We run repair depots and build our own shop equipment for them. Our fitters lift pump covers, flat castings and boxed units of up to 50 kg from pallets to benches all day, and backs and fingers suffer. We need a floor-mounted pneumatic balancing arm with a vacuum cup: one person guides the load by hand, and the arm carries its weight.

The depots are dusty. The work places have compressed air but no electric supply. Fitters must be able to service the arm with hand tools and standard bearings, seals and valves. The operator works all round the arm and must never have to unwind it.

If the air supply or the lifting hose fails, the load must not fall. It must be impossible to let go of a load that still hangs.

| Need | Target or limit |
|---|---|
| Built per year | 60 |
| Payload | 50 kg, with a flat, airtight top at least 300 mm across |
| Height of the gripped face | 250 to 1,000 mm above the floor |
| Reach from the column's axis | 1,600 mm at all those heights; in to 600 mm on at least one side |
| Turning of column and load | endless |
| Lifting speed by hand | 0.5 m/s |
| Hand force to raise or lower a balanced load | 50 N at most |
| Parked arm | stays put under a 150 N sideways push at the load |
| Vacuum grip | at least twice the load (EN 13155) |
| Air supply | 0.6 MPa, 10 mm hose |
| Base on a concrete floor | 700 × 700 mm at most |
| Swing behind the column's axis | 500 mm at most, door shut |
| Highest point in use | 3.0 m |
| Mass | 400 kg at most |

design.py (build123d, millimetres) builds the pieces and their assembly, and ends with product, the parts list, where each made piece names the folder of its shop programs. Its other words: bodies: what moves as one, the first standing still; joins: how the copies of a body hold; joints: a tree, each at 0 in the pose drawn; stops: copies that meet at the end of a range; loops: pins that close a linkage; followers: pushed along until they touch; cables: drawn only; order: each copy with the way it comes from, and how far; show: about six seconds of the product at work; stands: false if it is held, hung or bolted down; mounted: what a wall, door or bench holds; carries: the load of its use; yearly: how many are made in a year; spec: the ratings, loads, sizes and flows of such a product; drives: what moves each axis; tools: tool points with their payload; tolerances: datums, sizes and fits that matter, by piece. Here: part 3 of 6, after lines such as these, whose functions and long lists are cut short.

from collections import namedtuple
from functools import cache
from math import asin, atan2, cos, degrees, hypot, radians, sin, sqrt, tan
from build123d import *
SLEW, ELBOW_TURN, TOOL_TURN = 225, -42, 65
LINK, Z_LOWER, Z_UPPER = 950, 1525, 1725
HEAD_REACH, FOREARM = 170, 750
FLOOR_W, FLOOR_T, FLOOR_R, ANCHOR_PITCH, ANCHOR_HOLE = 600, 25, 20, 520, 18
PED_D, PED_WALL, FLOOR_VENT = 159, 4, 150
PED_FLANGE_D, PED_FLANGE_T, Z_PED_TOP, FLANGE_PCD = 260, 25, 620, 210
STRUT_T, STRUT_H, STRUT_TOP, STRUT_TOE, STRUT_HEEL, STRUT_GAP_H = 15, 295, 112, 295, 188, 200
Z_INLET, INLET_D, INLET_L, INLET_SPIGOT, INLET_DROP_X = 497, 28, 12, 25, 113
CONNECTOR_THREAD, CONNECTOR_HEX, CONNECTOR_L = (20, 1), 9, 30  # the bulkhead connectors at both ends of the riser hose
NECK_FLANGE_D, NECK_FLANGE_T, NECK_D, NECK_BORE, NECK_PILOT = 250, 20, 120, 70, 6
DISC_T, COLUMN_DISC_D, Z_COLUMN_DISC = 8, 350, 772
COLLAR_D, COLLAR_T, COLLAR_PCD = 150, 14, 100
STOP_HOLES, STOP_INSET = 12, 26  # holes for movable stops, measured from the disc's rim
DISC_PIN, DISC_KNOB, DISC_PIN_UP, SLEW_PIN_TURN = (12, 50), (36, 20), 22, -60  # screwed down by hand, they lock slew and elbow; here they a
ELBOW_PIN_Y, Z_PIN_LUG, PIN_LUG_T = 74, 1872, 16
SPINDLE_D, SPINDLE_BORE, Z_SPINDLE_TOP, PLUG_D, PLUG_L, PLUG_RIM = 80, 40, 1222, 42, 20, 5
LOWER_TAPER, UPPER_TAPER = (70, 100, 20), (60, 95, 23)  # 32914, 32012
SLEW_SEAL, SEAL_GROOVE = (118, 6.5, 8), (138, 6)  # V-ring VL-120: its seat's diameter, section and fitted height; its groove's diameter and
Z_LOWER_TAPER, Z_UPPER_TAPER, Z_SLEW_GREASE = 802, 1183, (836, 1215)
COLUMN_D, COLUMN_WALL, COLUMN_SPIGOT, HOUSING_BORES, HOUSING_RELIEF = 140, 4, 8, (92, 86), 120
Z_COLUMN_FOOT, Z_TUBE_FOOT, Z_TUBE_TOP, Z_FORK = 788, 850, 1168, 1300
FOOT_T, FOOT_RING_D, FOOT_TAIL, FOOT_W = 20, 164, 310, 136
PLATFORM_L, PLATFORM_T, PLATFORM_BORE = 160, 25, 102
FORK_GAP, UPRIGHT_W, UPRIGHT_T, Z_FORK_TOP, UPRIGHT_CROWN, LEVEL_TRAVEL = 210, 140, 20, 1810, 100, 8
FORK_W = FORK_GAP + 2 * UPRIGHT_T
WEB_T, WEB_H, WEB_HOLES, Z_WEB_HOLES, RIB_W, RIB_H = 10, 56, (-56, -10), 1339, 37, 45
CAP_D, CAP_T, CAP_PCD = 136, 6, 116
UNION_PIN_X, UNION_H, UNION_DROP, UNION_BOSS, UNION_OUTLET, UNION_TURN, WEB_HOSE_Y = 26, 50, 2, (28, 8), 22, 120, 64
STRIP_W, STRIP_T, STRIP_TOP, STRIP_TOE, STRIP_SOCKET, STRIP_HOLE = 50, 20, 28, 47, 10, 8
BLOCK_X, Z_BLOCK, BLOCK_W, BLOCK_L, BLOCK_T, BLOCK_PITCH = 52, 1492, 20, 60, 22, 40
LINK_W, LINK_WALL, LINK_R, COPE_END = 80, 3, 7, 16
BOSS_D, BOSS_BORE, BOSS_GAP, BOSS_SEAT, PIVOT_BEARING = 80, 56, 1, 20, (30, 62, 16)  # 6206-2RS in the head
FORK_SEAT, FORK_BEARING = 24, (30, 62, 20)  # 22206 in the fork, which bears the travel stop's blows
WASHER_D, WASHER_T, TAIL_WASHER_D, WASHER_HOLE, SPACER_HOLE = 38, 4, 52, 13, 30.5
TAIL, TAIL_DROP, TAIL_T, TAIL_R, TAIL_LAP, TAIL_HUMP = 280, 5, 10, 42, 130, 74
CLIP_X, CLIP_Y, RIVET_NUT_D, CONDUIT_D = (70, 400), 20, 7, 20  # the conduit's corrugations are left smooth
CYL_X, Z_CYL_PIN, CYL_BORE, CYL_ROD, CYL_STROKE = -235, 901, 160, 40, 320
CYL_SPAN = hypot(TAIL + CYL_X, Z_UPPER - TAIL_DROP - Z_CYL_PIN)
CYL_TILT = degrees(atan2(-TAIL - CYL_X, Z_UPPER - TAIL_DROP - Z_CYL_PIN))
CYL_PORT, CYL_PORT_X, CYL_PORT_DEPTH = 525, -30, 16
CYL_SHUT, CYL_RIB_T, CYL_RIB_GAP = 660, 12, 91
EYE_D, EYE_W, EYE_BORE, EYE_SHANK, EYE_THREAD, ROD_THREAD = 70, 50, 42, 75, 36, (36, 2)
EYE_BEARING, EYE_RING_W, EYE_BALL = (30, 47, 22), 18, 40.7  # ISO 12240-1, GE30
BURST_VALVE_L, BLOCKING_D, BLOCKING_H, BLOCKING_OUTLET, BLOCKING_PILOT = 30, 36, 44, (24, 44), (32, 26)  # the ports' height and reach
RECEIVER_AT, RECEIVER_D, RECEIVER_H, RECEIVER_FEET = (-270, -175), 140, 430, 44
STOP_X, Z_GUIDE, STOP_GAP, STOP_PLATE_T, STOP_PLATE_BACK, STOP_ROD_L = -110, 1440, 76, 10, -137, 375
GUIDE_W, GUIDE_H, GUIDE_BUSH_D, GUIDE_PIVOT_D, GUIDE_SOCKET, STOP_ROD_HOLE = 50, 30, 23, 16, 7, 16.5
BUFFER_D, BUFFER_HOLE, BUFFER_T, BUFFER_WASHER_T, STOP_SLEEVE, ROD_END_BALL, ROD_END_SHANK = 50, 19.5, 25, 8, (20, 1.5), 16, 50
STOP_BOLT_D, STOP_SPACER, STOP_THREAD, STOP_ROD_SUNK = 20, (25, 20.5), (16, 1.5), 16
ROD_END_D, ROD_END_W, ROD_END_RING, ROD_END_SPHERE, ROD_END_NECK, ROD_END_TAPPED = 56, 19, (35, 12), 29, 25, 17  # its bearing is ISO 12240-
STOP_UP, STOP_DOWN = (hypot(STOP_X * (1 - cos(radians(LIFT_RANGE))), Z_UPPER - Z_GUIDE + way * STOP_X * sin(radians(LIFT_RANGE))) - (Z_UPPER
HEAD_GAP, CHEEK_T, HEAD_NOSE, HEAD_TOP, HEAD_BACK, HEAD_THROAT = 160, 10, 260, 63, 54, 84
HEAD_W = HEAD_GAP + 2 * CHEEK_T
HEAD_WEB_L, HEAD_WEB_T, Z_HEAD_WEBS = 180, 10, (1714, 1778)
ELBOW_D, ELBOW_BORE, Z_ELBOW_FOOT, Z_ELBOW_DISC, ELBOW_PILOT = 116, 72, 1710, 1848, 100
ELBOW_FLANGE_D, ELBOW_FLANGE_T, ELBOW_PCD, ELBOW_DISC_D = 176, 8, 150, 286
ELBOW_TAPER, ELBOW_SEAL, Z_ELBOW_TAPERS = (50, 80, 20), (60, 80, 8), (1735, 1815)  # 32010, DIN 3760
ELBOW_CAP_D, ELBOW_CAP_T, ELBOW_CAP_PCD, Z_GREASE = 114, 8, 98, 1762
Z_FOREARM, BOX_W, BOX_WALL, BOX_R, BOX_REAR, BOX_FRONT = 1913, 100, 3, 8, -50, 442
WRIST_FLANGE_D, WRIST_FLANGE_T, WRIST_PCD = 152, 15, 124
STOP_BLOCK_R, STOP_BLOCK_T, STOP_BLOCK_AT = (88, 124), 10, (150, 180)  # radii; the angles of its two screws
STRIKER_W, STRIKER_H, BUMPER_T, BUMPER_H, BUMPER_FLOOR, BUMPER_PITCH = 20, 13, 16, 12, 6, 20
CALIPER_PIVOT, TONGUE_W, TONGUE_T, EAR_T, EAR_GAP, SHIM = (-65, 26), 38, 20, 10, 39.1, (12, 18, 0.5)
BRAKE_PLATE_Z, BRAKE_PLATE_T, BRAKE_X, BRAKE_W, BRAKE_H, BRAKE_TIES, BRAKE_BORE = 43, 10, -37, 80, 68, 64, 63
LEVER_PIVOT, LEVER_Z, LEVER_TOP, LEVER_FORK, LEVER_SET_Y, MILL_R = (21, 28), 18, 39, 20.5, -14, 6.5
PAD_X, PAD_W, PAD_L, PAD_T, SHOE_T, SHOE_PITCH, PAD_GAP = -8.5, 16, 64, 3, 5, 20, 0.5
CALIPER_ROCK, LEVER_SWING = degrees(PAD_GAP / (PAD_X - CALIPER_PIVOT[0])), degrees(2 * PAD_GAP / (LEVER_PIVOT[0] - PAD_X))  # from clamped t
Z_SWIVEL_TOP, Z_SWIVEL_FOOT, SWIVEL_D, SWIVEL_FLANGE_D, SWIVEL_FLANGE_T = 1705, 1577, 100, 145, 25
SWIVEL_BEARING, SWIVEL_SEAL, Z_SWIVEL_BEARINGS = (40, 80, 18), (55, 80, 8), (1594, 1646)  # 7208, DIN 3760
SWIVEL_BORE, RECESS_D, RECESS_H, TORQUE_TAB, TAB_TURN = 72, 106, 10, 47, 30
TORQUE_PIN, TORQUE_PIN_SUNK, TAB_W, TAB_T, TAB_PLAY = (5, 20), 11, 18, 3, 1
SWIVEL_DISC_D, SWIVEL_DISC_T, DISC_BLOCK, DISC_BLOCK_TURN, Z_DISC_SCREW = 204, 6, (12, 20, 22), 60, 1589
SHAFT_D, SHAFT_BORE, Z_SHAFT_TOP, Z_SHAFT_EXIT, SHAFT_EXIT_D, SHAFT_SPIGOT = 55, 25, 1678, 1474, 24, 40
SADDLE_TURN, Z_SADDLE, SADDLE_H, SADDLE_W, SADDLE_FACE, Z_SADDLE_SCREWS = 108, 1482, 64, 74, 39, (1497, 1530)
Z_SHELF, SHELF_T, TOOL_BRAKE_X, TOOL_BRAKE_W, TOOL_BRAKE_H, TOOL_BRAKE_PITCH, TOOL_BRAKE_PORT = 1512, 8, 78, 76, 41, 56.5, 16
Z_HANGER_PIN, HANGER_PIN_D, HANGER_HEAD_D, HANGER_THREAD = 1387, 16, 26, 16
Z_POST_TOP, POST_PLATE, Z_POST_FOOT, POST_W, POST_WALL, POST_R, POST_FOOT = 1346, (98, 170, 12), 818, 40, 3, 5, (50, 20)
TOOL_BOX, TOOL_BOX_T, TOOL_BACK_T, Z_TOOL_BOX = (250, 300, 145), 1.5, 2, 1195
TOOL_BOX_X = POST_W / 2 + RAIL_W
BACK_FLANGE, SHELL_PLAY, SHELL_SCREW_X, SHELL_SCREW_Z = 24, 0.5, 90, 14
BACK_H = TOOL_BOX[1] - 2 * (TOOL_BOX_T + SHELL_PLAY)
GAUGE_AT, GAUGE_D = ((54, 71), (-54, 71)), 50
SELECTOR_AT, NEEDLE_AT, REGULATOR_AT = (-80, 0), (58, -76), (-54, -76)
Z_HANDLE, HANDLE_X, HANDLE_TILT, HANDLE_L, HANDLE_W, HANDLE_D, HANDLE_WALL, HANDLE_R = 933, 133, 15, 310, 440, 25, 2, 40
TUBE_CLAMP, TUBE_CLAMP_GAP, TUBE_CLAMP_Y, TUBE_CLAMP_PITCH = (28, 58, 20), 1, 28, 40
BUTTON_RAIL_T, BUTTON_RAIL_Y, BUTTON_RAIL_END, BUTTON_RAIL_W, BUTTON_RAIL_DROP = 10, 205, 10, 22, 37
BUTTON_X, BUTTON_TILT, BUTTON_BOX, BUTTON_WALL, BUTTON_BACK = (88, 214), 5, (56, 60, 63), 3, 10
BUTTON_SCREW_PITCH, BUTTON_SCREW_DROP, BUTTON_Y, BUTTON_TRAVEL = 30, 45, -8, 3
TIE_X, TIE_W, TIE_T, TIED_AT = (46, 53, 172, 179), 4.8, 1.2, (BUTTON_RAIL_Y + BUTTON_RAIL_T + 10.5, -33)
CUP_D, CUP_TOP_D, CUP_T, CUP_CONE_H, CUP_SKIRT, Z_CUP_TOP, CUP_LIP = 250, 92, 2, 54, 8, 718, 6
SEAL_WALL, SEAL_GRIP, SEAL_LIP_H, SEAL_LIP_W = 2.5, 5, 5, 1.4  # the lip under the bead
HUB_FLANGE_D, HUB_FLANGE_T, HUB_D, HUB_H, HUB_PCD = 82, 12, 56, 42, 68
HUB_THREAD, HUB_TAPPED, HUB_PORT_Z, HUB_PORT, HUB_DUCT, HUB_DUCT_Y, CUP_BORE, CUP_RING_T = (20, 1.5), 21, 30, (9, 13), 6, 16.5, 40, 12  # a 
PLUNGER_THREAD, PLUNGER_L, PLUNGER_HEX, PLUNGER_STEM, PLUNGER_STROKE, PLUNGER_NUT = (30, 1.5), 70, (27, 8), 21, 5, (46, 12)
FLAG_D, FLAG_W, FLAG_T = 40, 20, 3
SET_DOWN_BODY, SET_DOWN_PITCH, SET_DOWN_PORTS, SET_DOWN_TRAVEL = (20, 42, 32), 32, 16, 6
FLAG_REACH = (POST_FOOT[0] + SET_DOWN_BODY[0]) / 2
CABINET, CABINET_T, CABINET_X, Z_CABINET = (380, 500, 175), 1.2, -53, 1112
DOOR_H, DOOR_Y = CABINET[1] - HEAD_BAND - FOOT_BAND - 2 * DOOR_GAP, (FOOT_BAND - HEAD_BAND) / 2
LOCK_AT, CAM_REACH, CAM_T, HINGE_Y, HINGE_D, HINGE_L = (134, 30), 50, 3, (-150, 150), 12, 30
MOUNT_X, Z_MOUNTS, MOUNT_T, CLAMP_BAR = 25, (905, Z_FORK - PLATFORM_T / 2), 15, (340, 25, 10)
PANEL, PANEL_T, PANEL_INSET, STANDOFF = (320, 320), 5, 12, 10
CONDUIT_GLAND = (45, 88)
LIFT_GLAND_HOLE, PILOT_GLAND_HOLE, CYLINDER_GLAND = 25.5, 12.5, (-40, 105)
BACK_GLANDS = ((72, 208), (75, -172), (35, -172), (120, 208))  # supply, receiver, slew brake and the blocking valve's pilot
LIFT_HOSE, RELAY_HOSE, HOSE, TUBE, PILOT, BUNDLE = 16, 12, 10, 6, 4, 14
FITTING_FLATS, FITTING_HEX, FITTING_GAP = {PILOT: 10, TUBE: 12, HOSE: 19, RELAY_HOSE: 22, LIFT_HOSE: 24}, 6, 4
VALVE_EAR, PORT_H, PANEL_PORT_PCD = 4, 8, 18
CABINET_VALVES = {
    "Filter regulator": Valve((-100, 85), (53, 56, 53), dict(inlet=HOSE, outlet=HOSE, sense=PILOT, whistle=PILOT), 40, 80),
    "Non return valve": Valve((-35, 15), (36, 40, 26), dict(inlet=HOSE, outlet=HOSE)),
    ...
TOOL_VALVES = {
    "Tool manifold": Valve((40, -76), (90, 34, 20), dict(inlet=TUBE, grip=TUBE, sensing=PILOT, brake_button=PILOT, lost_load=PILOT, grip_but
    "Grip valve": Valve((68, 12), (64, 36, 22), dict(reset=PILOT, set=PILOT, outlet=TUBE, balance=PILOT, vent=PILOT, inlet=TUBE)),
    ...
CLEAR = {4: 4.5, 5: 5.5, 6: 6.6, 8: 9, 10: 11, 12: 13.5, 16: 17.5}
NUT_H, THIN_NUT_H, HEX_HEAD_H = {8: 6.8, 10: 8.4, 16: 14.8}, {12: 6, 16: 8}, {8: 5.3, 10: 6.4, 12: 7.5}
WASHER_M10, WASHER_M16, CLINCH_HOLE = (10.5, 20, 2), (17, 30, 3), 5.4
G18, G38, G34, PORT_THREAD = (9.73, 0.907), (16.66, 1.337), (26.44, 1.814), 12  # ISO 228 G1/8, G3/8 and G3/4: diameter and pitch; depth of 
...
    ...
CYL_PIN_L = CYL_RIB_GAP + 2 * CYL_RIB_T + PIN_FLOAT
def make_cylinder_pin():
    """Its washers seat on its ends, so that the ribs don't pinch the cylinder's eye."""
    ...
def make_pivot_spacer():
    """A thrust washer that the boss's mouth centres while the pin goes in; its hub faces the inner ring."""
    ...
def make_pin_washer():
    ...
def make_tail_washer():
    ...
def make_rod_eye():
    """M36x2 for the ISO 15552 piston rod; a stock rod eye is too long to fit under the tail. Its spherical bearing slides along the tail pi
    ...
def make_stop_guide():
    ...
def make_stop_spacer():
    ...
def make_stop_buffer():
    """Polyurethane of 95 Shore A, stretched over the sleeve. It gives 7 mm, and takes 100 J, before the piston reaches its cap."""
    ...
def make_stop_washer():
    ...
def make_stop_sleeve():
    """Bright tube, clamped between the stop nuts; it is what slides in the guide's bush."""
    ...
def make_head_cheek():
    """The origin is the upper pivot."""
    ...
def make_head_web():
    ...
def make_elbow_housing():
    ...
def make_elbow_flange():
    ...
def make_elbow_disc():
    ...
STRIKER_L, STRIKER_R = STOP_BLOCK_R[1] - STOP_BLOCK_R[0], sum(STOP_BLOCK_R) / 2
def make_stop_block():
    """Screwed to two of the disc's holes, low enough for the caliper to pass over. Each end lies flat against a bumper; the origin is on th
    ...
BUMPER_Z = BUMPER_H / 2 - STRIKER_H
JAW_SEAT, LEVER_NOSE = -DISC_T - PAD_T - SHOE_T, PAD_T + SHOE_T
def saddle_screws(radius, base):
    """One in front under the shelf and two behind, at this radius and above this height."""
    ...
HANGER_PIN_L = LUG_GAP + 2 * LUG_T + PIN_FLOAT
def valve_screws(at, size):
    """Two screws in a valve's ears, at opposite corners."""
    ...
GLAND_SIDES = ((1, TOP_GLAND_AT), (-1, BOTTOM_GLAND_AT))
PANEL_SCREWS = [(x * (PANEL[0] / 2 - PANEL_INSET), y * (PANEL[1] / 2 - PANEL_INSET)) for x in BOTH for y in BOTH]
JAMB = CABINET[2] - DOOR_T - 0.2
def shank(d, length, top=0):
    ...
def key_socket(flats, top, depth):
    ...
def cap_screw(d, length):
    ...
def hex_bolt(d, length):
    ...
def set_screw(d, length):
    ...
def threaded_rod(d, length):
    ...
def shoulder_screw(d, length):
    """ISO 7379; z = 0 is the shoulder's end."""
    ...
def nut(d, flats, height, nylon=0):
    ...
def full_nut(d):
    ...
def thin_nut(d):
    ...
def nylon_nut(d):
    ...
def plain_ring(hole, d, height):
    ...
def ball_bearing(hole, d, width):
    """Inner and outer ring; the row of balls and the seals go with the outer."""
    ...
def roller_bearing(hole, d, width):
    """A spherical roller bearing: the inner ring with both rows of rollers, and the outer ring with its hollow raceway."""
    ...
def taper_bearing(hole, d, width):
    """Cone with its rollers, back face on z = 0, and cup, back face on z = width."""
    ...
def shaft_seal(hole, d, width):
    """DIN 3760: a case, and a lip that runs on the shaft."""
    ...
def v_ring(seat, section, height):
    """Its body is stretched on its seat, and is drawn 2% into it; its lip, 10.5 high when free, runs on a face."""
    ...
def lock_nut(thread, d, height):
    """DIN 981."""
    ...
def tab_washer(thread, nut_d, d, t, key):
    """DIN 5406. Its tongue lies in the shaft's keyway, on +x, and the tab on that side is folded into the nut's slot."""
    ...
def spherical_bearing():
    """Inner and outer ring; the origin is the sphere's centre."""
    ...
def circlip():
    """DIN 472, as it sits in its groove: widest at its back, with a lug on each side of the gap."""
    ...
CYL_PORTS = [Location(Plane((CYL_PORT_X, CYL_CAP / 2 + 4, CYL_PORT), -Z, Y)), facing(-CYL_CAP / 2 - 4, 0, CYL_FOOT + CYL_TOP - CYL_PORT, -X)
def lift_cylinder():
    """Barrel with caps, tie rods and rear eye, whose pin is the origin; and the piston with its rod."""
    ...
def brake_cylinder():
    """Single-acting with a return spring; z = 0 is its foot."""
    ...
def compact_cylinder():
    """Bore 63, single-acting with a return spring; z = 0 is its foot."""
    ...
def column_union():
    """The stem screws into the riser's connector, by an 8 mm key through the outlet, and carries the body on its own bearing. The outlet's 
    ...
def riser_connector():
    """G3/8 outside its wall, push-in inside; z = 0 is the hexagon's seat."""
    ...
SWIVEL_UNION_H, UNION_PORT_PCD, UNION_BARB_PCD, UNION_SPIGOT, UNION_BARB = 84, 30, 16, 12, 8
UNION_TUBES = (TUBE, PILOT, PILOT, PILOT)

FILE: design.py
def swivel_union():
    """Four passages; z = 0 is the floor of the housing's recess. Its tubes are pushed on the rotor's barbs first; then the rotor drops into the shaft, whose keyway drives its finger.
    The stator rides on the rotor alone. Its forked tab has 1 mm of play about the torque pin, and 3.5 mm each way between the recess's floor and the wrist flange."""
    seat, floor = Z_SHAFT_TOP - Z_SWIVEL_TOP + RECESS_H, SWIVEL_THREAD[0] / 2 - KEYWAY_DEPTH
    with BuildPart() as rotor:
        round_bar(SHAFT_BORE - 0.1, seat - UNION_SPIGOT, seat)
        round_bar(SWIVEL_THREAD[0], seat, seat + 6)
        round_bar(28, seat, SWIVEL_UNION_H - 12)
        round_bar(36, 4, 11)
        with Locations((-floor - 1.3, 0, seat)):
            Box(2.4, SWIVEL_TAB[2] - 0.1, 8, align=DOWN)
        for place, d in zip(ring_of(4, UNION_BARB_PCD), UNION_TUBES):
            with Locations(place):
                round_bar(d - 1.5, seat - UNION_SPIGOT - UNION_BARB, seat - UNION_SPIGOT)
    with BuildPart() as stator:
        revolve(half_section((14.03, 0), (25, 0), (25, SWIVEL_UNION_H, 2), (0, SWIVEL_UNION_H), (0, SWIVEL_UNION_H - 11), (14.03, SWIVEL_UNION_H - 11)), Axis.Z)
        round_bar(36.06, 4, 11, CUT)
        with BuildSketch(Plane.XY.offset((RECESS_H - TAB_T) / 2)):
            add(outline((20, -TAB_W / 2), (TORQUE_TAB + 4, -TAB_W / 2, 3), (TORQUE_TAB + 4, TAB_W / 2, 3), (20, TAB_W / 2)))
            with Locations((TORQUE_TAB + 4, 0)):
                SlotCenterToCenter(10, TORQUE_PIN[0] + 2 * TAB_PLAY, mode=CUT)
        extrude(amount=TAB_T)
        for place, d in zip(ring_of(4, UNION_PORT_PCD, z=SWIVEL_UNION_H), UNION_TUBES):
            with Locations(place):
                round_bar(d + 5, 0, PORT_H)
                round_bar(d, 0, PORT_H, CUT)
    return rotor.part, stator.part


def rod_end():
    """A hydraulic cylinder's rod end with a female thread: housing and ball, the pin along z."""
    ring_d, ring_w = ROD_END_RING
    with BuildPart() as housing:
        Cylinder(ROD_END_D / 2, ROD_END_W)
        with Locations(facing(0, -ROD_END_SHANK, 0, -Y)):
            round_bar(ROD_END_NECK, -ROD_END_SHANK / 2 - 1, 0)
            bore(STOP_THREAD[0], ROD_END_TAPPED)
        with Locations([facing(0, 0, s * ROD_END_W / 2, Z * s) for s in BOTH]):
            bore(ring_d, (ROD_END_W - ring_w) / 2)
        Sphere(ROD_END_SPHERE / 2, mode=CUT)
    with BuildPart() as ball:
        Sphere(ROD_END_SPHERE / 2 - 0.03)
        Box(ring_d, ring_d, ROD_END_BALL, mode=Mode.INTERSECT)
        Hole(STOP_BOLT_D / 2)
    return housing.part, ball.part


RECEIVER_PORT = Z_CABINET + BACK_GLANDS[2][1] - Z_COLUMN_FOOT - FOOT_T


def receiver():
    r, wall, foot = RECEIVER_D / 2, 2.5, 20
    with BuildPart() as p:
        revolve(outline((0, 0), (34, 0), (34, foot), (r, foot, 35), (r, RECEIVER_H, 45), (0, RECEIVER_H), plane=Plane.XZ), Axis.Z)
        with Locations(facing(r + 16, 0, RECEIVER_PORT, X), facing(r + 16, 0, foot + 40, X)):
            round_bar(20, -22, 0)
        revolve(outline((0, foot + wall), (r - wall, foot + wall, 35 - wall), (r - wall, RECEIVER_H - wall, 45 - wall), (0, RECEIVER_H - wall), plane=Plane.XZ), Axis.Z, mode=CUT)
        with Locations(facing(r + 16, 0, RECEIVER_PORT, X)):
            bore(10, 25)
        with Locations([facing(0, s * RECEIVER_FEET / 2, 0, -Z) for s in BOTH]):
            bore(8, 16)
    return p.part

@cache
def push_in_elbow(thread, stem, tube, body, reach):
    """Screwed in along -z; the tube leaves along +x, stem above the port."""
    with BuildPart() as p:
        round_bar(thread, -0.55 * thread, 0)
        hex_bar(body, 0, 5)
        round_bar(body - 1, 0, stem + body / 2)
        with Locations(facing(reach, 0, stem, X)):
            round_bar(body - 2, -reach, 0)
            bore(tube, reach)
        round_bar(tube - 1, -0.55 * thread, stem + tube / 2 + 0.5, CUT)
    return p.part


def push_in_connector(tube):
    """G1/8, straight."""
    with BuildPart() as p:
        round_bar(G18[0], -5.3, 0)
        hex_bar(FITTING_FLATS[TUBE], 0, 12)
        round_bar(tube + 5, 0, 18)
        round_bar(tube, 4, 18, CUT)
        round_bar(tube - 1, -5.3, 4, CUT)
    return p.part


GUIDE_Z = PLUNGER_HEX[1] + PLUNGER_STROKE


def cup_plunger():
    """Guide and rod, which is six-sided so that it can't turn; z = 0 is the seat of the rod's hexagon. The load hangs on the rod's head, and the spring inside holds it there."""
    top = GUIDE_Z + PLUNGER_L
    with BuildPart() as guide:
        round_bar(PLUNGER_THREAD[0], GUIDE_Z, top)
        hex_bar(PLUNGER_HEX[0], GUIDE_Z, GUIDE_Z + 6)
        key_socket(19.1, top, PLUNGER_L)
    with BuildPart() as rod:
        revolve(half_section(*shank(HUB_THREAD[0], PLUNGER_STEM), (0, 0)), Axis.Z)
        hex_bar(PLUNGER_HEX[0], 0, PLUNGER_HEX[1])
        hex_bar(19, 0, top)
        round_bar(27, top, top + 8)
    return guide.part, rod.part


SET_DOWN_Z = Z_POST_FOOT - POST_FOOT[1] - Z_CUP_TOP - HUB_H - FLAG_T


def set_down_valve():
    """Body and plunger; z = 0 is the plunger's tip."""
    depth, width, height = SET_DOWN_BODY
    neck, collar = SET_DOWN_TRAVEL + 3, (20, 23)
    with BuildPart() as body:
        with Locations((0, 0, SET_DOWN_Z)):
            Box(depth, width, height, align=UP)
        round_bar(12, neck, SET_DOWN_Z)
        round_bar(6.1, neck, collar[0], CUT)
        round_bar(8.1, collar[0], collar[1] + SET_DOWN_TRAVEL, CUT)
        with Locations([facing(-depth / 2, s * SET_DOWN_PITCH / 2, SET_DOWN_Z + POST_FOOT[1] / 2, -X) for s in BOTH]):
            bore(CLEAR[4], depth)
        with Locations([(0, s * SET_DOWN_PORTS / 2, SET_DOWN_Z + height) for s in BOTH]):
            round_bar(PILOT + 5, 0, PORT_H)
            round_bar(PILOT, 0, PORT_H, CUT)
    with BuildPart() as plunger:
        revolve(half_section((0, 0), (3, 0, 1), (3, collar[0]), (4, collar[0]), (4, collar[1]), (0, collar[1])), Axis.Z)
    return body.part, plunger.part


def hose_burst_valve():
    """G3/4, screwed into the cylinder along -z."""
    with BuildPart() as p:
        round_bar(G34[0], -PORT_THREAD, 0)
        hex_bar(32, 0, BURST_VALVE_L)
        with Locations((0, 0, BURST_VALVE_L)):
            bore(G34[0], CYL_PORT_DEPTH)
            bore(14, BURST_VALVE_L + PORT_THREAD)
    return p.part


def blocking_valve():
    """A banjo, screwed in along -z. The hose leaves along +x and the pilot along -y; the button on top bleeds the cylinder."""
    with BuildPart() as p:
        round_bar(G34[0], -PORT_THREAD, 0)
        round_bar(BLOCKING_D, 0, BLOCKING_H - 6)
        hex_bar(30, BLOCKING_H - 6, BLOCKING_H)
        round_bar(10, BLOCKING_H, BLOCKING_H + 5)
        for (height, reach), out, d, body, socket in ((BLOCKING_OUTLET, X, LIFT_HOSE, 28, 24), (BLOCKING_PILOT, -Y, PILOT, 9, PORT_H)):
            with Locations(facing(*(out * reach + Z * height), out)):
                round_bar(body, -reach, 0)
                bore(d, socket)
        round_bar(14, -PORT_THREAD, BLOCKING_OUTLET[0], CUT)
    return p.part


SMALL_ELBOW, LOW_ELBOW = (G18[0], 13, TUBE, 13, 20), (G38[0], UNION_OUTLET - UNION_BOSS[1], HOSE, 19, 30)
INLET_DROP, INLET_PORT, INLET_STEM = 32, 60, INLET_DROP_X - PED_D / 2 - INLET_L - CONNECTOR_HEX


def inlet_elbow():
    """G3/8 both ends; screwed in along -z, its leg along +x."""
    stem = INLET_STEM
    with BuildPart() as p:
        round_bar(G38[0], -9, 0)
        round_bar(21, 0, stem + 11)
        with Locations(facing(INLET_DROP, 0, stem, X)):
            round_bar(19, -INLET_DROP, 0)
            round_bar(23, -10, 0)
            round_bar(G38[0], 0, 9)
            round_bar(8, -INLET_DROP, 9, CUT)
        round_bar(9, -9, stem, CUT)
    return p.part


def inlet_valve():
    """Hangs on the elbow; z = 0 is its top."""
    with BuildPart() as p:
        with BuildSketch():
            RectangleRounded(32, 32, 5)
        extrude(amount=-72)
        round_bar(18, -88, -72)
        with Locations(facing(28, 0, -INLET_PORT, X)):
            round_bar(18, -14, 0)
            bore(10, 28)
        bore(G38[0], 12)
        bore(9, INLET_PORT + 2)
    return p.part


def silencer():
    """With a throttle needle and its lock nut."""
    with BuildPart() as p:
        round_bar(G34[0], -12, 0)
        hex_bar(30, 0, 6)
        revolve(half_section((0, 6), (14, 6), (12, 28), (0, 28)), Axis.Z)
        hex_bar(13, 28, 32)
        round_bar(8, 32, 40)
    return p.part


def grease_nipple(angle=0):
    """Its head leans toward +x by this angle."""
    head = Pos(0, 0, 4) * Rot(0, angle, 0)
    with BuildPart() as p:
        round_bar(6, -6, 0)
        hex_bar(9 if angle else 7, 0, 7 if angle else 4)
        revolve(head * half_section((0, 0), (2, 0), (2, 6), (3.2, 7), (3.2, 9), (2, 10.5), (0, 10.5)), Axis.Z.located(head))
    return p.part


def grease_port():
    with BuildPart() as p:
        revolve(half_section((2.5, -8), (G18[0] / 2, -8), (G18[0] / 2, 0), (9, 0), (9, 26, 1), (5, 26), (5, 14), (2.5, 14)), Axis.Z)
    return p.part


def disc_pin():
    """A star-knob screw; z = 0 is the knob's underside."""
    d, height = DISC_KNOB
    with BuildPart() as p:
        round_bar(DISC_PIN[0], -DISC_PIN[1], 0)
        round_bar(d, 0, height)
        with Locations((0, 0, height)), PolarLocations(d / 2 + 3, 5):
            bore(12, height)
    return p.part


GLAND_H = 26


@cache
def gland(thread, flats, hose):
    with BuildPart() as p:
        round_bar(thread, -8, 0)
        hex_bar(flats, 0, 7)
        revolve(outline((0, 7), (flats / 2 + 1, 7), (flats / 2 + 1, GLAND_H, 4), (0, GLAND_H), plane=Plane.XZ), Axis.Z)
        round_bar(hose, 8, GLAND_H, CUT)
        round_bar(min(thread - 4, CONDUIT_D), -8, 8, CUT)
    return p.part


def cable_tie():
    """Round a button rail and the bundle beside it; it lies across x."""
    (y, z), r = TIED_AT, BUNDLE / 2
    near, far, top, low = BUTTON_RAIL_Y, BUTTON_RAIL_Y + BUTTON_RAIL_T, BUTTON_RAIL_W / 2 - BUTTON_RAIL_DROP, -BUTTON_RAIL_W / 2 - BUTTON_RAIL_DROP
    with BuildPart() as p:
        for t, mode in ((TIE_T, Mode.ADD), (0, CUT)):
            loop = outline((near - t, top + t), (near - t, low - t), (far + t / 2, low - t), (y + r + t, z - r + 2 - t / 2, r + t), (y + r + t, top + t, r + t), plane=Plane.YZ)
            extrude(loop, TIE_W / 2, both=True, mode=mode)
    return p.part


CLIP_Z = CONDUIT_D / 2 + 3


def conduit_clip():
    """The conduit runs along x."""
    with BuildPart() as p:
        with BuildSketch(Plane.YZ):
            with Locations((0, CLIP_Z)):
                Circle(CONDUIT_D / 2 + 2)
            add(outline((0, 0), (27, 0), (27, 2), (0, 2)))
            with Locations((0, CLIP_Z)):
                Circle(CONDUIT_D / 2, mode=CUT)
        extrude(amount=6, both=True)
        with Locations((0, CLIP_Y, 2)):
            bore(CLEAR[5], 2)
    return p.part


def sockets(sizes):
    """The bottom of each port's push-in socket. Those in the ends have elbows, and all face away from the panel."""
    (width, _, depth), ports = sizes.size, list(sizes.ports.items())
    places = {name: Pos(s * (width / 2 + FITTING_HEX + (d + 5) / 2), 0, (depth + d) / 2 + 4) for (name, d), s in zip(ports, (-1, 1))}
    pitches = [FITTING_FLATS[d] + FITTING_GAP for _, d in ports[2:]]
    for k, (name, _) in enumerate(ports[2:]):
        places[name] = Pos(sum(pitches[:k]) + (pitches[k] - sum(pitches)) / 2, 0, depth + FITTING_HEX)
    return places


def valve(sizes):
    """An in-line valve, manifold, tee or round reservoir on two ears, with its push-in fittings screwed in."""
    width, height, depth = sizes.size
    with BuildPart() as p:
        Box(width, height, VALVE_EAR if sizes.wall else depth, align=UP)
        if sizes.wall:
            with Locations(facing(-width / 2, 0, depth / 2, X)):
                round_bar(depth - 2, 0, width)
                round_bar(depth - 2 - 2 * sizes.wall, sizes.wall, width - sizes.wall, CUT)
        with Locations(valve_screws((0, 0), sizes.size)):
            Box(12, 12, VALVE_EAR, align=UP)
            round_bar(CLEAR[4], 0, VALVE_EAR, CUT)
        for k, (name, place) in enumerate(sockets(sizes).items()):
            d, in_end, out = sizes.ports[name], k < 2, X * (2 * k - 1)
            seat = Plane(out * width / 2 + Z * depth / 2, Z, out) if in_end else Plane(place.position - Z * FITTING_HEX)
            extrude(seat * hexagon(FITTING_FLATS[d]), FITTING_HEX, seat.z_dir)
            if in_end:
                with Locations(seat):
                    round_bar(d + 3, 0, FITTING_HEX + (d + 5) / 2)
            with Locations(place):
                round_bar(d + 5, -d - 6.5 if in_end else 0, PORT_H)
                round_bar(d, 0, PORT_H, CUT)
        for length, way in ((sizes.knob, 1), (sizes.bowl, -1)):
            if length:
                with Locations(facing(0, way * height / 2, depth / 2, Y * way)):
                    round_bar(0.75 * depth, 0, length)
    return p.part


PANEL_BODY = 32


def panel_ports(wall, count):
    return [place * Rot(180, 0, 0) for place in ring_of(count, PANEL_PORT_PCD, z=-wall - PANEL_BODY)]


@cache
def panel_valve(neck, width, wall, knob_d, knob_h, ports):
    """Comes through its panel from behind; z = 0 is the panel's face."""
    with BuildPart() as p:
        with Locations((0, 0, -wall)):
            Box(width, width, PANEL_BODY, align=DOWN)
        round_bar(neck, -wall, 7)
        if knob_h:
            revolve(half_section((0, 7), (knob_d / 2, 7), (knob_d / 2, knob_h, 1.5), (0, knob_h)), Axis.Z)
            with PolarLocations(knob_d / 2 + 0.4, 12):
                round_bar(2.4, 9, knob_h, CUT)
        else:
            round_bar(18.2, 0, 7, CUT)
            round_bar(8.1, -wall - 8, 0, CUT)
            round_bar(12.2, -wall - 11 - BUTTON_TRAVEL, -wall - 8, CUT)
        for place, d in zip(panel_ports(wall, len(ports)), ports):
            with Locations(place):
                round_bar(d + 5, 0, 5)
                round_bar(d, 0, 5, CUT)
    return p.part


def push_button():
    with BuildPart() as p:
        revolve(half_section((0, -BUTTON_WALL - 11), (6, -BUTTON_WALL - 11), (6, -BUTTON_WALL - 8), (4, -BUTTON_WALL - 8), (4, BUTTON_TRAVEL), (9, BUTTON_TRAVEL), (9, 10), (10.8, 10),
                             (10.8, 13, 1), (0, 13)), Axis.Z)
    return p.part


@cache
def bezel(neck, d, height):
    with BuildPart() as p:
        revolve(half_section((neck / 2, 0), (d / 2, 0), (d / 2, height, 1), (neck / 2, height)), Axis.Z)
    return p.part


GAUGE_DEPTH = 26


def gauge():
    """Case, dial with its engraved ticks, pointer and glass; z = 0 is the panel's face."""
    r = GAUGE_D / 2
    with BuildPart() as case:
        revolve(half_section((0, -GAUGE_DEPTH), (r, -GAUGE_DEPTH), (r, 0), (r + 3, 0), (r + 3, 4, 1), (r - 2, 4), (r - 2, -4), (0, -4)), Axis.Z)
        round_bar(10, -GAUGE_DEPTH - 10, -GAUGE_DEPTH)
        round_bar(4, -GAUGE_DEPTH - 10, -GAUGE_DEPTH, CUT)
    with BuildPart() as dial:
        round_bar(GAUGE_D - 4, -4, -1)
        round_bar(2, -4, -1, CUT)
        with Locations((0, 0, -1)), PolarLocations(r - 6, 11, -45, 270, endpoint=True):
            Box(5, 0.8, 0.4, align=DOWN, mode=CUT)
    with BuildPart() as pointer:
        round_bar(6, -1, 1)
        round_bar(2, -4, -1)
        extrude(outline((-6, -1.2), (r - 7, -0.4), (r - 7, 0.4), (-6, 1.2)), 0.6)
    with BuildPart() as glass:
        round_bar(GAUGE_D - 4, 2, 3.5)
    return case.part, dial.part, pointer.part, glass.part


def cup_lip():
    """An edge seal that grips the cup's skirt. Its thin lip slants outward and follows the work until the vacuum draws the bead down on it."""
    r, rim = CUP_D / 2, CUP_CONE_H + CUP_SKIRT
    outer, inner, top, bead = r + SEAL_WALL, r - CUP_T - SEAL_WALL, rim - SEAL_GRIP, rim + CUP_LIP
    with BuildPart() as p:
        revolve(outline((r, rim), (r, top), (outer, top, 1), (outer, bead, 3), (inner, bead, 3), (inner, top, 1), (r - CUP_T, top), (r - CUP_T, rim), plane=Plane.XZ), Axis.Z)
        revolve(half_section((inner + 1, bead - 1), (inner + 1 + SEAL_LIP_W, bead - 1), (outer, bead + SEAL_LIP_H), (outer - SEAL_LIP_W / 2, bead + SEAL_LIP_H)), Axis.Z)
    return p.part


def weld_hinge():
    """Pin half and socket half, along z; their leaves lie on x = -HINGE_D / 2."""
    halves = []
    for way in (-1, 1):
        with BuildPart() as p:
            revolve(half_section((0, 0), (HINGE_D / 2, 0), (HINGE_D / 2, way * HINGE_L, 3), (0, way * HINGE_L)), Axis.Z)
            extrude(outline((-HINGE_D / 2, -way * 3), (-HINGE_D / 2, -way * 15), (-HINGE_D / 2 + 2.5, -way * 15), (0, -way * 3)), HINGE_L - 4, Z * way)
            round_bar(6 if way < 0 else 6.1, 0, 16 + way, Mode.ADD if way < 0 else CUT)
        halves.append(p.part)
    return halves


CAM_Z, CAM_SQUARE = CABINET[2] - JAMB + CABINET_T, CAM_T - 0.8


def cabinet_lock():
    """Case and handle of a quarter-turn lock, shut with the handle down; z = 0 is the door's face."""
    with BuildPart() as case:
        with BuildSketch():
            with Locations((0, -40)):
                RectangleRounded(28, 104, 9)
        extrude(amount=4)
        round_bar(22, -CAM_Z + 2, 0)
        round_bar(14.1, -CAM_Z + 2, 4, CUT)
    with BuildPart() as handle:
        with BuildSketch(Plane.XY.offset(4)):
            with Locations((0, -37)):
                RectangleRounded(18, 92, 7)
        extrude(amount=6)
        round_bar(14, -CAM_Z, 4)
        round_bar(18, -CAM_Z, -CAM_Z + 1.9)
        with Locations((0, 0, -CAM_Z)):
            Box(8, 8, CAM_SQUARE, align=DOWN)
        with Locations(facing(0, 0, -CAM_Z - CAM_SQUARE, -Z)):
            bore(5, 12)
    return case.part, handle.part


# ---------------------------------------------------------------- frames: on the floor, x along each link

def rocked(frame, pivot, angle):
    """A caliper's frame, turned about a pivot (x, z) so that +x goes down."""
    return frame * Pos(pivot[0], 0, pivot[1]) * Rot(0, angle, 0) * Pos(-pivot[0], 0, -pivot[1])


FLOOR = Location()
COLUMN = Rot(0, 0, SLEW)
HEAD = COLUMN * Pos(LINK, 0, 0)
ELBOW = HEAD * Pos(HEAD_REACH, 0, 0)
FORE = ELBOW * Rot(0, 0, ELBOW_TURN)
SWIVEL = FORE * Pos(FOREARM, 0, 0)
TOOL = SWIVEL * Rot(0, 0, TOOL_TURN)
SADDLE = TOOL * Rot(0, 0, SADDLE_TURN)
SADDLE_SCREWS = [SADDLE * place for place in saddle_screws(SADDLE_FACE, 0)]
TOOL_BRAKE = SADDLE * Pos(TOOL_BRAKE_X, 0, Z_SHELF)
HANDLE = TOOL * Pos(HANDLE_X, 0, Z_HANDLE) * Rot(0, HANDLE_TILT, 0)
CUP = TOOL * Pos(0, 0, Z_CUP_TOP) * Rot(180, 0, 0)
HUB = TOOL * Pos(0, 0, Z_CUP_TOP)
PLUNGER = HUB * Pos(0, 0, HUB_H + FLAG_T)
SET_DOWN = PLUNGER * Pos(-FLAG_REACH, 0, 0)
SENSE_CONNECTOR = HUB * facing(0, SPOT_DEPTH - HUB_D / 2, HUB_PORT_Z, -Y)
BOX_BACK = TOOL * Location(Plane((TOOL_BOX_X, 0, Z_TOOL_BOX), Y, X))
BOX_FACE = TOOL * Location(Plane((TOOL_BOX_X + TOOL_BOX[2], 0, Z_TOOL_BOX), -Y, -X))
CAB = COLUMN * Location(Plane((CABINET_X, FORK_W / 2, Z_CABINET), -X, Y))
VALVE_PANEL = CAB * Pos(0, 0, STANDOFF)
DOOR = CAB * Pos(0, DOOR_Y, CABINET[2]) * Rot(0, 180, 0)
LOCK = DOOR * Pos(*LOCK_AT, 0) * Rot(0, 180, 0)
HINGES = [CAB * Location(Plane((CABINET[0] / 2 + HINGE_D / 2, y, JAMB), X, Y)) for y in HINGE_Y]
CYLINDER = COLUMN * Pos(CYL_X, 0, Z_CYL_PIN) * Rot(0, CYL_TILT, 0)
CYL_AIR, CYL_VENT = (CYLINDER * place for place in CYL_PORTS)
BLOCKING_VALVE = CYL_AIR * Pos(0, 0, BURST_VALVE_L)
RECEIVER = COLUMN * Pos(*RECEIVER_AT, Z_COLUMN_FOOT + FOOT_T)
COLUMN_CAP = COLUMN * Pos(0, 0, Z_FORK)
UNION = COLUMN_CAP * Pos(0, 0, -UNION_DROP)
UNION_ELBOW = UNION * Pos(0, 0, UNION_BOSS[1]) * Rot(0, 0, UNION_TURN)
WRIST_UNION = SWIVEL * Rot(0, 0, TAB_TURN) * Pos(0, 0, Z_SWIVEL_TOP - RECESS_H)
STOP = COLUMN * Pos(STOP_X, 0, 0)
INLET = Location(Plane((PED_D / 2, 0, Z_INLET), -Z, X))
CONNECTORS = [INLET * Pos(0, 0, INLET_L), Pos(0, 0, Z_SPINDLE_TOP + PLUG_RIM)]
INLET_VALVE = Pos(INLET_DROP_X, 0, Z_INLET - INLET_DROP)
SUPPLY_WAY = Vector(1, 0.5, 0)
SUPPLY_PLUG = facing(900, 510, 9, SUPPLY_WAY)
DISC_RIMS = [COLUMN * Pos(COLUMN_DISC_D / 2, 0, Z_COLUMN_DISC), FORE * Rot(0, 0, 180) * Pos(ELBOW_DISC_D / 2, 0, Z_ELBOW_DISC)]
CALIPERS = [rocked(rim, CALIPER_PIVOT, CALIPER_ROCK) for rim in DISC_RIMS]
LEVERS = [rocked(c, LEVER_PIVOT, LEVER_SWING) for c in CALIPERS]
CALIPER_PIVOTS = [c * Pos(CALIPER_PIVOT[0], 0, CALIPER_PIVOT[1]) for c in CALIPERS]
BRAKES = [c * Pos(BRAKE_X, 0, BRAKE_PLATE_Z + BRAKE_PLATE_T) for c in CALIPERS]
SHOES = [place for c, lever in zip(CALIPERS, LEVERS) for place in (c * Pos(PAD_X, 0, JAW_SEAT), lever * Pos(PAD_X, 0, LEVER_NOSE) * Rot(180, 0, 0))]
FORK_PIVOTS, HEAD_PIVOTS = ([frame * Pos(0, 0, z) for z in (Z_LOWER, Z_UPPER)] for frame in (COLUMN, HEAD))
TAIL_PIVOT = CYLINDER * Pos(0, 0, CYL_SPAN)
PIVOTS = [(p, FORK_GAP) for p in FORK_PIVOTS] + [(p, HEAD_GAP) for p in HEAD_PIVOTS]
FORK_SEATS = [p * facing(0, s * (FORK_GAP / 2 - BOSS_GAP - FORK_SEAT + FORK_BEARING[2]), 0, Y * -s) for p in FORK_PIVOTS for s in BOTH]
BEARING_SEATS = [p * facing(0, s * (HEAD_GAP / 2 - BOSS_GAP - BOSS_SEAT + PIVOT_BEARING[2]), 0, Y * -s) for p in HEAD_PIVOTS for s in BOTH]
STRIPS = [FORK_PIVOTS[0] * Location(Plane((0, s * FORK_W / 2, 0), X * -s, Y * s)) for s in BOTH]
BLOCKS = [strip * Pos(s * BLOCK_X, Z_BLOCK - Z_LOWER, 0) for strip in STRIPS for s in BOTH]
ANCHORS = [Pos(x * ANCHOR_PITCH / 2, y * ANCHOR_PITCH / 2, FLOOR_T) for x in BOTH for y in BOTH]
DISC_BLOCKS = [SWIVEL * place * Location(Plane((0, 0, 0), Y, X)) for place in ring_of(4, SWIVEL_D, DISC_BLOCK_TURN, Z_SWIVEL_FOOT)]
BUTTONS = [HANDLE * Pos(x, s * (BUTTON_RAIL_Y - BUTTON_BOX[1] / 2), -BUTTON_RAIL_DROP) * Rot(0, BUTTON_TILT, 0) * Pos(0, 0, BUTTON_SCREW_DROP) * Rot(0, 0, 90 - 90 * s) for x in BUTTON_X for s in BOTH]
BUTTON_SEATS = [b * Pos(0, BUTTON_Y, 0) for b in BUTTONS]
BUTTON_SCREWS = [b * facing(s * BUTTON_SCREW_PITCH / 2, BUTTON_BOX[1] / 2, -BUTTON_SCREW_DROP, Y) for b in BUTTONS for s in BOTH]
TUBE_CLAMPS = [TOOL * Location(Plane((HANDLE_X, s * TUBE_CLAMP_Y, Z_HANDLE), Y, X * way)) for way in (-1, 1) for s in BOTH]
GAUGES, (SELECTOR, NEEDLE, REGULATOR) = ([BOX_FACE * Pos(*at, 0) * Rot(0, 180, 0) for at in places] for places in (GAUGE_AT, (SELECTOR_AT, NEEDLE_AT, REGULATOR_AT)))
CABINET_GLANDS = [CAB * facing(CONDUIT_GLAND[0], CABINET[1] / 2, CONDUIT_GLAND[1], Y), CAB * facing(CABINET[0] / 2, *CYLINDER_GLAND, X), *[CAB * facing(x, y, 0, -Z) for x, y in BACK_GLANDS]]
BOX_GLANDS = [BOX_BACK * facing(-s * x, y * BACK_H / 2, z, Y * y) for y, (x, z) in GLAND_SIDES for s in BOTH]
SHELL_SCREWS = [BOX_BACK * facing(x * SHELL_SCREW_X, y * TOOL_BOX[1] / 2, SHELL_SCREW_Z, Y * y) for y in BOTH for x in BOTH]
STRIKER = FORE * Pos(STRIKER_R, 0, Z_FOREARM - BOX_W / 2)
PIN_LUG = FORE * Pos(sqrt((ELBOW_DISC_D / 2 - STOP_INSET) ** 2 - ELBOW_PIN_Y ** 2), ELBOW_PIN_Y, Z_PIN_LUG)
DISC_PINS = [COLUMN * Rot(0, 0, SLEW_PIN_TURN) * Pos(COLUMN_DISC_D / 2 - STOP_INSET, 0, Z_COLUMN_FOOT + FOOT_T + DISC_PIN_UP), PIN_LUG * Pos(0, 0, PIN_LUG_T + DISC_PIN_UP)]
BUMPERS = [STRIKER * Location(Plane((0, s * STRIKER_W / 2, BUMPER_Z), X, Y * s)) for s in BOTH]
ELBOW_NIPPLE = ELBOW * Rot(0, 0, -45) * Location(Plane((ELBOW_D / 2, 0, Z_GREASE), Y, X))
NUT_SEATS = [Pos(0, 0, Z_UPPER_TAPER + UPPER_TAPER[2]), FORE * Pos(0, 0, Z_ELBOW_TAPERS[0]) * Rot(180, 0, 0), SADDLE * Pos(0, 0, Z_SWIVEL_BEARINGS[1] + SWIVEL_BEARING[2]) * Rot(0, 0, 180)]
ELBOW_CAP = ELBOW * Pos(0, 0, Z_ELBOW_FOOT) * Rot(180, 0, 0)
BUFFERS = [STOP * facing(0, 0, Z_GUIDE + GUIDE_H / 2 - STOP_UP, Z), STOP * facing(0, 0, Z_GUIDE - GUIDE_H / 2 - STOP_DOWN, -Z)]
CLIPS = [COLUMN * Pos(x, 0, Z_LOWER + LINK_W / 2) for x in CLIP_X]
SMALL_ELBOWS = [*[b * Location(Plane((0, -BRAKE_W / 2, 28), out, -Y)) for b, out in zip(BRAKES, (-X, Z))], HUB * Location(Plane((0, HUB_D / 2 - SPOT_DEPTH, HUB_PORT_Z), Z, Y))]
TOOL_BRAKE_CONNECTOR = TOOL_BRAKE * facing(TOOL_BRAKE_PORT, 0, 0, -Z)
VALVES = {**{name: (VALVE_PANEL * Pos(*sizes.at, PANEL_T), sizes) for name, sizes in CABINET_VALVES.items()},
          **{name: (BOX_BACK * Pos(*sizes.at, TOOL_BACK_T), sizes) for name, sizes in TOOL_VALVES.items()}}


def upright(y, t, x=0, z=0):
    """Stands a flat piece of thickness t in the xz plane, its middle at y."""
    return Pos(x, y + t / 2, z) * Rot(90, 0, 0)


def across(x, z=0):
    """Stands a flat piece in the yz plane, from x forward."""
    return Location(Plane((x, 0, z), Y, X))


def ends(frame, width):
    """Two places that face outward along y."""
    return [frame * facing(0, s * width / 2, 0, Y * s) for s in BOTH]


def at(places, piece):
    return [place * piece for place in places]


def valve_ears(names):
    return [VALVES[name][0] * Pos(x, y, 0) for name in names for x, y in valve_screws((0, 0), VALVES[name][1].size)]


def fitted(name):
    place, sizes = VALVES[name]
    return place * valve(sizes)


if __name__ == "__main__":
    barrel, piston_rod = lift_cylinder()
    brake_case, brake_piston = brake_cylinder()
    compact_case, compact_piston = compact_cylinder()
    union_stem, union_body = column_union()
    union_rotor, union_stator = swivel_union()
    plunger_guide, plunger_rod = cup_plunger()
    set_down_body, set_down_plunger = set_down_valve()
    rod_end_housing, rod_end_ball = rod_end()
    eye_ball, eye_ring = spherical_bearing()
    gauge_case, gauge_dial, gauge_pointer, gauge_glass = gauge()
    hinge_pin, hinge_socket = weld_hinge()
    lock_case, lock_handle = cabinet_lock()
    lower_taper = COLUMN * Pos(0, 0, Z_LOWER_TAPER)
    upper_taper = COLUMN * facing(0, 0, Z_UPPER_TAPER + UPPER_TAPER[2], -Z)
    elbow_tapers = [ELBOW * Pos(0, 0, Z_ELBOW_TAPERS[0]), ELBOW * facing(0, 0, Z_ELBOW_TAPERS[1] + ELBOW_TAPER[2], -Z)]
    swivel_bearings = [SWIVEL * Pos(0, 0, z) for z in Z_SWIVEL_BEARINGS]
    washers = [*ends(HEAD_PIVOTS[0], HEAD_W), *ends(HEAD_PIVOTS[1], HEAD_W), *ends(CYLINDER, CYL_PIN_L)]
    tail_washers = ends(TAIL_PIVOT, LINK_W + 2 * TAIL_T)
    stop_bolt = ends(STOP * Pos(0, 0, Z_UPPER), LINK_W + 2 * TAIL_T)
    caliper_nuts = [ends(p, 60)[k] for p, k in zip(CALIPER_PIVOTS, (1, 0))]
    wrist_washers = [SWIVEL * place for place in ring_of(6, WRIST_PCD, z=Z_SWIVEL_TOP - SWIVEL_FLANGE_T - WASHER_M10[2])]
    hanger_end = TOOL * facing(-HANGER_PIN_L / 2, 0, Z_HANGER_PIN, -X)
    standoffs = [CAB * Pos(x, y, 0) for x, y in PANEL_SCREWS]
    cam = LOCK * Pos(0, 0, -CAM_Z) * Rot(0, 180, 0)
    assembly = Compound(children=[
        FLOOR * make_floor_plate(),  # Floor plate-1
        Pos(0, 0, FLOOR_T) * make_pedestal_tube(),  # Pedestal tube-1
        *at([Rot(0, 0, a) * upright(0, STRUT_T, z=FLOOR_T) for a in range(45, 360, 90)], make_strut()),  # Strut
        Pos(0, 0, Z_PED_TOP - PED_FLANGE_T) * make_pedestal_flange(),  # Pedestal flange-1
        INLET * make_inlet_socket(),  # Inlet socket-1
        *at(CONNECTORS, riser_connector()),  # Riser connector
        CONNECTORS[0] * Pos(0, 0, CONNECTOR_HEX) * inlet_elbow(),  # Inlet elbow-1
        INLET_VALVE * inlet_valve(),  # Inlet valve-1
        SUPPLY_PLUG * plain_ring(10, 18, 40),  # Supply coupling-1
        *at([a * Pos(0, 0, 65 - FLOOR_T) for a in ANCHORS], threaded_rod(16, 65)),  # Anchor stud
        *at(ANCHORS, plain_ring(*WASHER_M16)),  # Anchor washer

        *at([a * Pos(0, 0, WASHER_M16[2]) for a in ANCHORS], full_nut(16)),  # Anchor nut
        Pos(0, 0, Z_PED_TOP) * make_neck_flange(),  # Neck flange-1
        Pos(0, 0, Z_PED_TOP + NECK_FLANGE_T) * make_neck(),  # Neck-1
        *at(ring_of(6, FLANGE_PCD, z=Z_PED_TOP + NECK_FLANGE_T), cap_screw(16, 45)),  # Flange screw
        Pos(0, 0, Z_COLUMN_DISC - DISC_T) * make_column_spindle(),  # Column spindle-1
        Pos(0, 0, Z_SPINDLE_TOP) * make_spindle_plug(),  # Spindle plug-1
        Pos(0, 0, Z_COLUMN_DISC - DISC_T) * make_column_disc(),  # Column brake disc-1
        Pos(0, 0, Z_COLUMN_DISC) * make_disc_collar(),  # Disc collar-1
        *at(ring_of(6, COLLAR_PCD, z=Z_COLUMN_DISC + COLLAR_T - COUNTERBORE[8][1]), cap_screw(8, 25)),  # Collar screw
        lower_taper * taper_bearing(*LOWER_TAPER)[0],  # Lower slew bearing cone-1
        lower_taper * taper_bearing(*LOWER_TAPER)[1],  # Lower slew bearing cup-1
        upper_taper * taper_bearing(*UPPER_TAPER)[0],  # Upper slew bearing cone-1
        upper_taper * taper_bearing(*UPPER_TAPER)[1],  # Upper slew bearing cup-1
        Pos(0, 0, Z_COLUMN_DISC + COLLAR_T - SEAL_GROOVE[1]) * v_ring(*SLEW_SEAL),  # Slew seal-1
        NUT_SEATS[0] * tab_washer(SLEW_THREAD[0], SLEW_NUT[0], *SLEW_TAB),  # Slew tab washer-1
        NUT_SEATS[0] * Pos(0, 0, SLEW_TAB[1]) * lock_nut(SLEW_THREAD[0], *SLEW_NUT),  # Slew lock nut-1
        *at([COLUMN * facing(0, -COLUMN_D / 2, z, -Y) for z in Z_SLEW_GREASE], grease_nipple()),  # Slew grease nipple
        COLUMN * Pos(0, 0, Z_COLUMN_FOOT) * make_lower_housing(),  # Lower bearing housing-1
        COLUMN * Pos(0, 0, Z_COLUMN_FOOT) * make_foot_plate(),  # Foot plate-1
        COLUMN * Pos(0, 0, Z_TUBE_FOOT) * make_column_tube(),  # Column tube-1
        COLUMN * Pos(0, 0, Z_TUBE_TOP) * make_upper_housing(),  # Upper bearing housing-1
        COLUMN * Pos(0, 0, Z_FORK - PLATFORM_T) * make_platform(),  # Platform-1
        *at([COLUMN * upright(s * (CYL_RIB_GAP + CYL_RIB_T) / 2, CYL_RIB_T, z=Z_COLUMN_FOOT + FOOT_T) for s in BOTH], make_cylinder_rib()),  # Cylinder rib
        COLUMN * Pos(0, 0, Z_MOUNTS[0] - MOUNT_T / 2) * make_cabinet_bracket(),  # Cabinet bracket-1
        *at([COLUMN * upright(s * (FORK_GAP + UPRIGHT_T) / 2, UPRIGHT_T, z=Z_FORK) for s in BOTH], make_fork_upright()),  # Fork upright
        COLUMN * across(-UPRIGHT_W / 2 - WEB_T, Z_FORK) * make_fork_web(),  # Fork web-1
        *at([COLUMN * Rot(0, 0, -90 * s) * upright(0, WEB_T, -FORK_GAP / 2, Z_FORK) for s in BOTH], make_fork_rib()),  # Fork rib
        *at([COLUMN * upright(s * (STOP_GAP + STOP_PLATE_T) / 2, STOP_PLATE_T, z=Z_FORK) for s in BOTH], make_stop_bracket()),  # Stop bracket
        COLUMN_CAP * make_column_cap(),  # Column cap-1
        *at([COLUMN_CAP * place for place in ring_of(4, CAP_PCD, 45, CAP_T)], cap_screw(6, 16)),  # Column cap screw
        UNION * union_stem,  # Column union stem-1
        UNION * union_body,  # Column union body-1
        UNION * Pos(UNION_PIN_X, 0, 0) * cap_screw(5, 8),  # Union screw-1
        UNION_ELBOW * push_in_elbow(*LOW_ELBOW),  # Union elbow-1
        FORK_PIVOTS[0] * (link_tube := make_link_tube()),  # Link tube-1
        FORK_PIVOTS[1] * Rot(180, 0, 0) * link_tube,  # Link tube-2
        *at([p * Rot(90, 0, 0) for p in FORK_PIVOTS], make_fork_boss()),  # Fork boss
        *at([p * Rot(90, 0, 0) for p in HEAD_PIVOTS], make_head_boss()),  # Head boss
        *at([FORK_PIVOTS[1] * upright(s * (LINK_W + TAIL_T) / 2, TAIL_T) for s in BOTH], make_tail_plate()),  # Tail plate
        *at(FORK_SEATS, roller_bearing(*FORK_BEARING)[0]),  # Fork bearing inner ring
        *at(FORK_SEATS, roller_bearing(*FORK_BEARING)[1]),  # Fork bearing outer ring
        *at(BEARING_SEATS, ball_bearing(*PIVOT_BEARING)[0]),  # Pivot bearing inner ring
        *at(BEARING_SEATS, ball_bearing(*PIVOT_BEARING)[1]),  # Pivot bearing outer ring
        *at([end * Rot(180, 0, 0) for p, gap in PIVOTS for end in ends(p, gap)], make_pivot_spacer()),  # Pivot spacer
        *at([p * Rot(90, 0, 0) for p in FORK_PIVOTS], make_fork_pin()),  # Fork pin
        *at([p * Rot(90, 0, 0) for p in HEAD_PIVOTS], make_head_pin()),  # Head pin
        TAIL_PIVOT * Rot(90, 0, 0) * make_tail_pin(),  # Tail pin-1
        CYLINDER * Rot(90, 0, 0) * make_cylinder_pin(),  # Cylinder pin-1
        *at(STRIPS, make_levelling_strip()),  # Levelling strip
        *at(washers, make_pin_washer()),  # Pin washer
        *at(tail_washers, make_tail_washer()),  # Tail washer
        *at([end for p in FORK_PIVOTS for end in ends(p, FORK_W + 2 * STRIP_T)] + [w * Pos(0, 0, WASHER_T) for w in washers + tail_washers], cap_screw(12, 25)),  # Pin screw
        *at(BLOCKS, make_levelling_block()),  # Levelling block
        *at([b * Pos(0, s * BLOCK_PITCH / 2, BLOCK_T) for b in BLOCKS for s in BOTH], cap_screw(8, 40)),  # Block screw
        *at([strip * facing(s * (STRIP_W / 2 + 40), Z_BLOCK - Z_LOWER, STRIP_T / 2, X * s) for strip in STRIPS for s in BOTH], set_screw(10, 40)),  # Levelling screw
        *at(CLIPS, conduit_clip()),  # Conduit clip
        *at([c * Pos(0, CLIP_Y, -12) for c in CLIPS], plain_ring(5, RIVET_NUT_D, 12)),  # Clip rivet nut
        *at([c * Pos(0, CLIP_Y, 2) for c in CLIPS], cap_screw(5, 12)),  # Clip screw
        CYLINDER * barrel,  # Lift cylinder barrel-1
        CYLINDER * piston_rod,  # Lift cylinder rod-1
        CYL_AIR * hose_burst_valve(),  # Hose burst valve-1
        BLOCKING_VALVE * blocking_valve(),  # Blocking valve-1
        CYL_VENT * silencer(),  # Silencer-1
        TAIL_PIVOT * Rot(90, 0, 0) * make_rod_eye(),  # Rod eye-1
        TAIL_PIVOT * Rot(90, 0, 0) * eye_ball,  # Eye bearing inner ring-1
        TAIL_PIVOT * Rot(90, 0, 0) * eye_ring,  # Eye bearing outer ring-1
        TAIL_PIVOT * Rot(90, 0, 0) * Pos(0, 0, EYE_RING_W / 2) * circlip(),  # Eye circlip-1
        TAIL_PIVOT * Pos(0, 0, -EYE_SHANK - 14) * nut(36, 55, 14),  # Rod lock nut-1
        RECEIVER * receiver(),  # Air receiver-1
        *at([RECEIVER * facing(0, s * RECEIVER_FEET / 2, -FOOT_T, -Z) for s in BOTH], cap_screw(8, 30)),  # Receiver screw
        STOP * Pos(0, 0, Z_GUIDE) * make_stop_guide(),  # Stop guide-1
        STOP * Pos(0, 0, Z_GUIDE - GUIDE_H / 2) * plain_ring(STOP_SLEEVE[0] + 0.1, GUIDE_BUSH_D + PRESS, GUIDE_H),  # Guide bush-1
        *at(ends(STOP * Pos(0, 0, Z_GUIDE), STOP_GAP - 1 - 2 * GUIDE_SOCKET), shoulder_screw(GUIDE_PIVOT_D, 20)),  # Guide pivot screw
        STOP * Pos(0, 0, Z_UPPER - ROD_END_SHANK + STOP_ROD_SUNK) * threaded_rod(STOP_THREAD[0], STOP_ROD_L),  # Stop rod-1
        *at(BUFFERS, make_stop_buffer()),  # Stop buffer
        BUFFERS[0] * Pos(0, 0, BUFFER_T) * Rot(180, 0, 0) * make_stop_sleeve(),  # Stop sleeve-1
        *at([b * Pos(0, 0, BUFFER_T) for b in BUFFERS], make_stop_washer()),  # Stop washer
        *at([b * Pos(0, 0, BUFFER_T + BUFFER_WASHER_T) for b in BUFFERS], full_nut(16)),  # Stop nut
        STOP * facing(0, 0, Z_UPPER - ROD_END_SHANK, -Z) * thin_nut(16),  # Stop lock nut-1
        STOP * Pos(0, 0, Z_UPPER) * Rot(90, 0, 0) * rod_end_housing,  # Rod end housing-1
        STOP * Pos(0, 0, Z_UPPER) * Rot(90, 0, 0) * rod_end_ball,  # Rod end ball-1
        *at(ends(STOP * Pos(0, 0, Z_UPPER), ROD_END_BALL), make_stop_spacer()),  # Stop spacer
        stop_bolt[1] * Rot(180, 0, 0) * shoulder_screw(STOP_BOLT_D, LINK_W + 2 * TAIL_T),  # Stop bolt-1
        stop_bolt[1] * nylon_nut(16),  # Stop bolt nut-1
        *at([HEAD_PIVOTS[1] * upright(s * (HEAD_GAP + CHEEK_T) / 2, CHEEK_T) for s in BOTH], make_head_cheek()),  # Head cheek
        *at([ELBOW * Pos(0, 0, z) for z in Z_HEAD_WEBS], make_head_web()),  # Head web
        ELBOW * Pos(0, 0, Z_ELBOW_FOOT) * make_elbow_housing(),  # Elbow housing-1
        ELBOW * Pos(0, 0, Z_ELBOW_DISC - DISC_T - ELBOW_FLANGE_T) * make_elbow_flange(),  # Elbow flange-1
        ELBOW * Pos(0, 0, Z_ELBOW_DISC - DISC_T) * make_elbow_disc(),  # Elbow brake disc-1
        *at([ELBOW * place for place in ring_of(4, ELBOW_PCD, z=Z_ELBOW_DISC)], hex_bolt(10, 25)),  # Disc bolt
        *at([ELBOW * place for place in ring_of(4, ELBOW_PCD, z=Z_ELBOW_DISC - DISC_T - ELBOW_FLANGE_T - NUT_H[10])], full_nut(10)),  # Disc nut
        ELBOW * Pos(0, 0, Z_ELBOW_DISC) * make_stop_block(),  # Elbow stop block-1
        *at([ELBOW * Rot(0, 0, angle) * facing(ELBOW_DISC_D / 2 - STOP_INSET, 0, Z_ELBOW_DISC - DISC_T, -Z) for angle in STOP_BLOCK_AT], cap_screw(8, 16)),  # Elbow stop screw
        *at(elbow_tapers, taper_bearing(*ELBOW_TAPER)[0]),  # Elbow bearing cone
        *at(elbow_tapers, taper_bearing(*ELBOW_TAPER)[1]),  # Elbow bearing cup
        ELBOW * facing(0, 0, Z_ELBOW_DISC - 1, -Z) * shaft_seal(*ELBOW_SEAL),  # Elbow seal-1
        NUT_SEATS[1] * tab_washer(ELBOW_THREAD[0], ELBOW_NUT[0], *ELBOW_TAB),  # Elbow tab washer-1
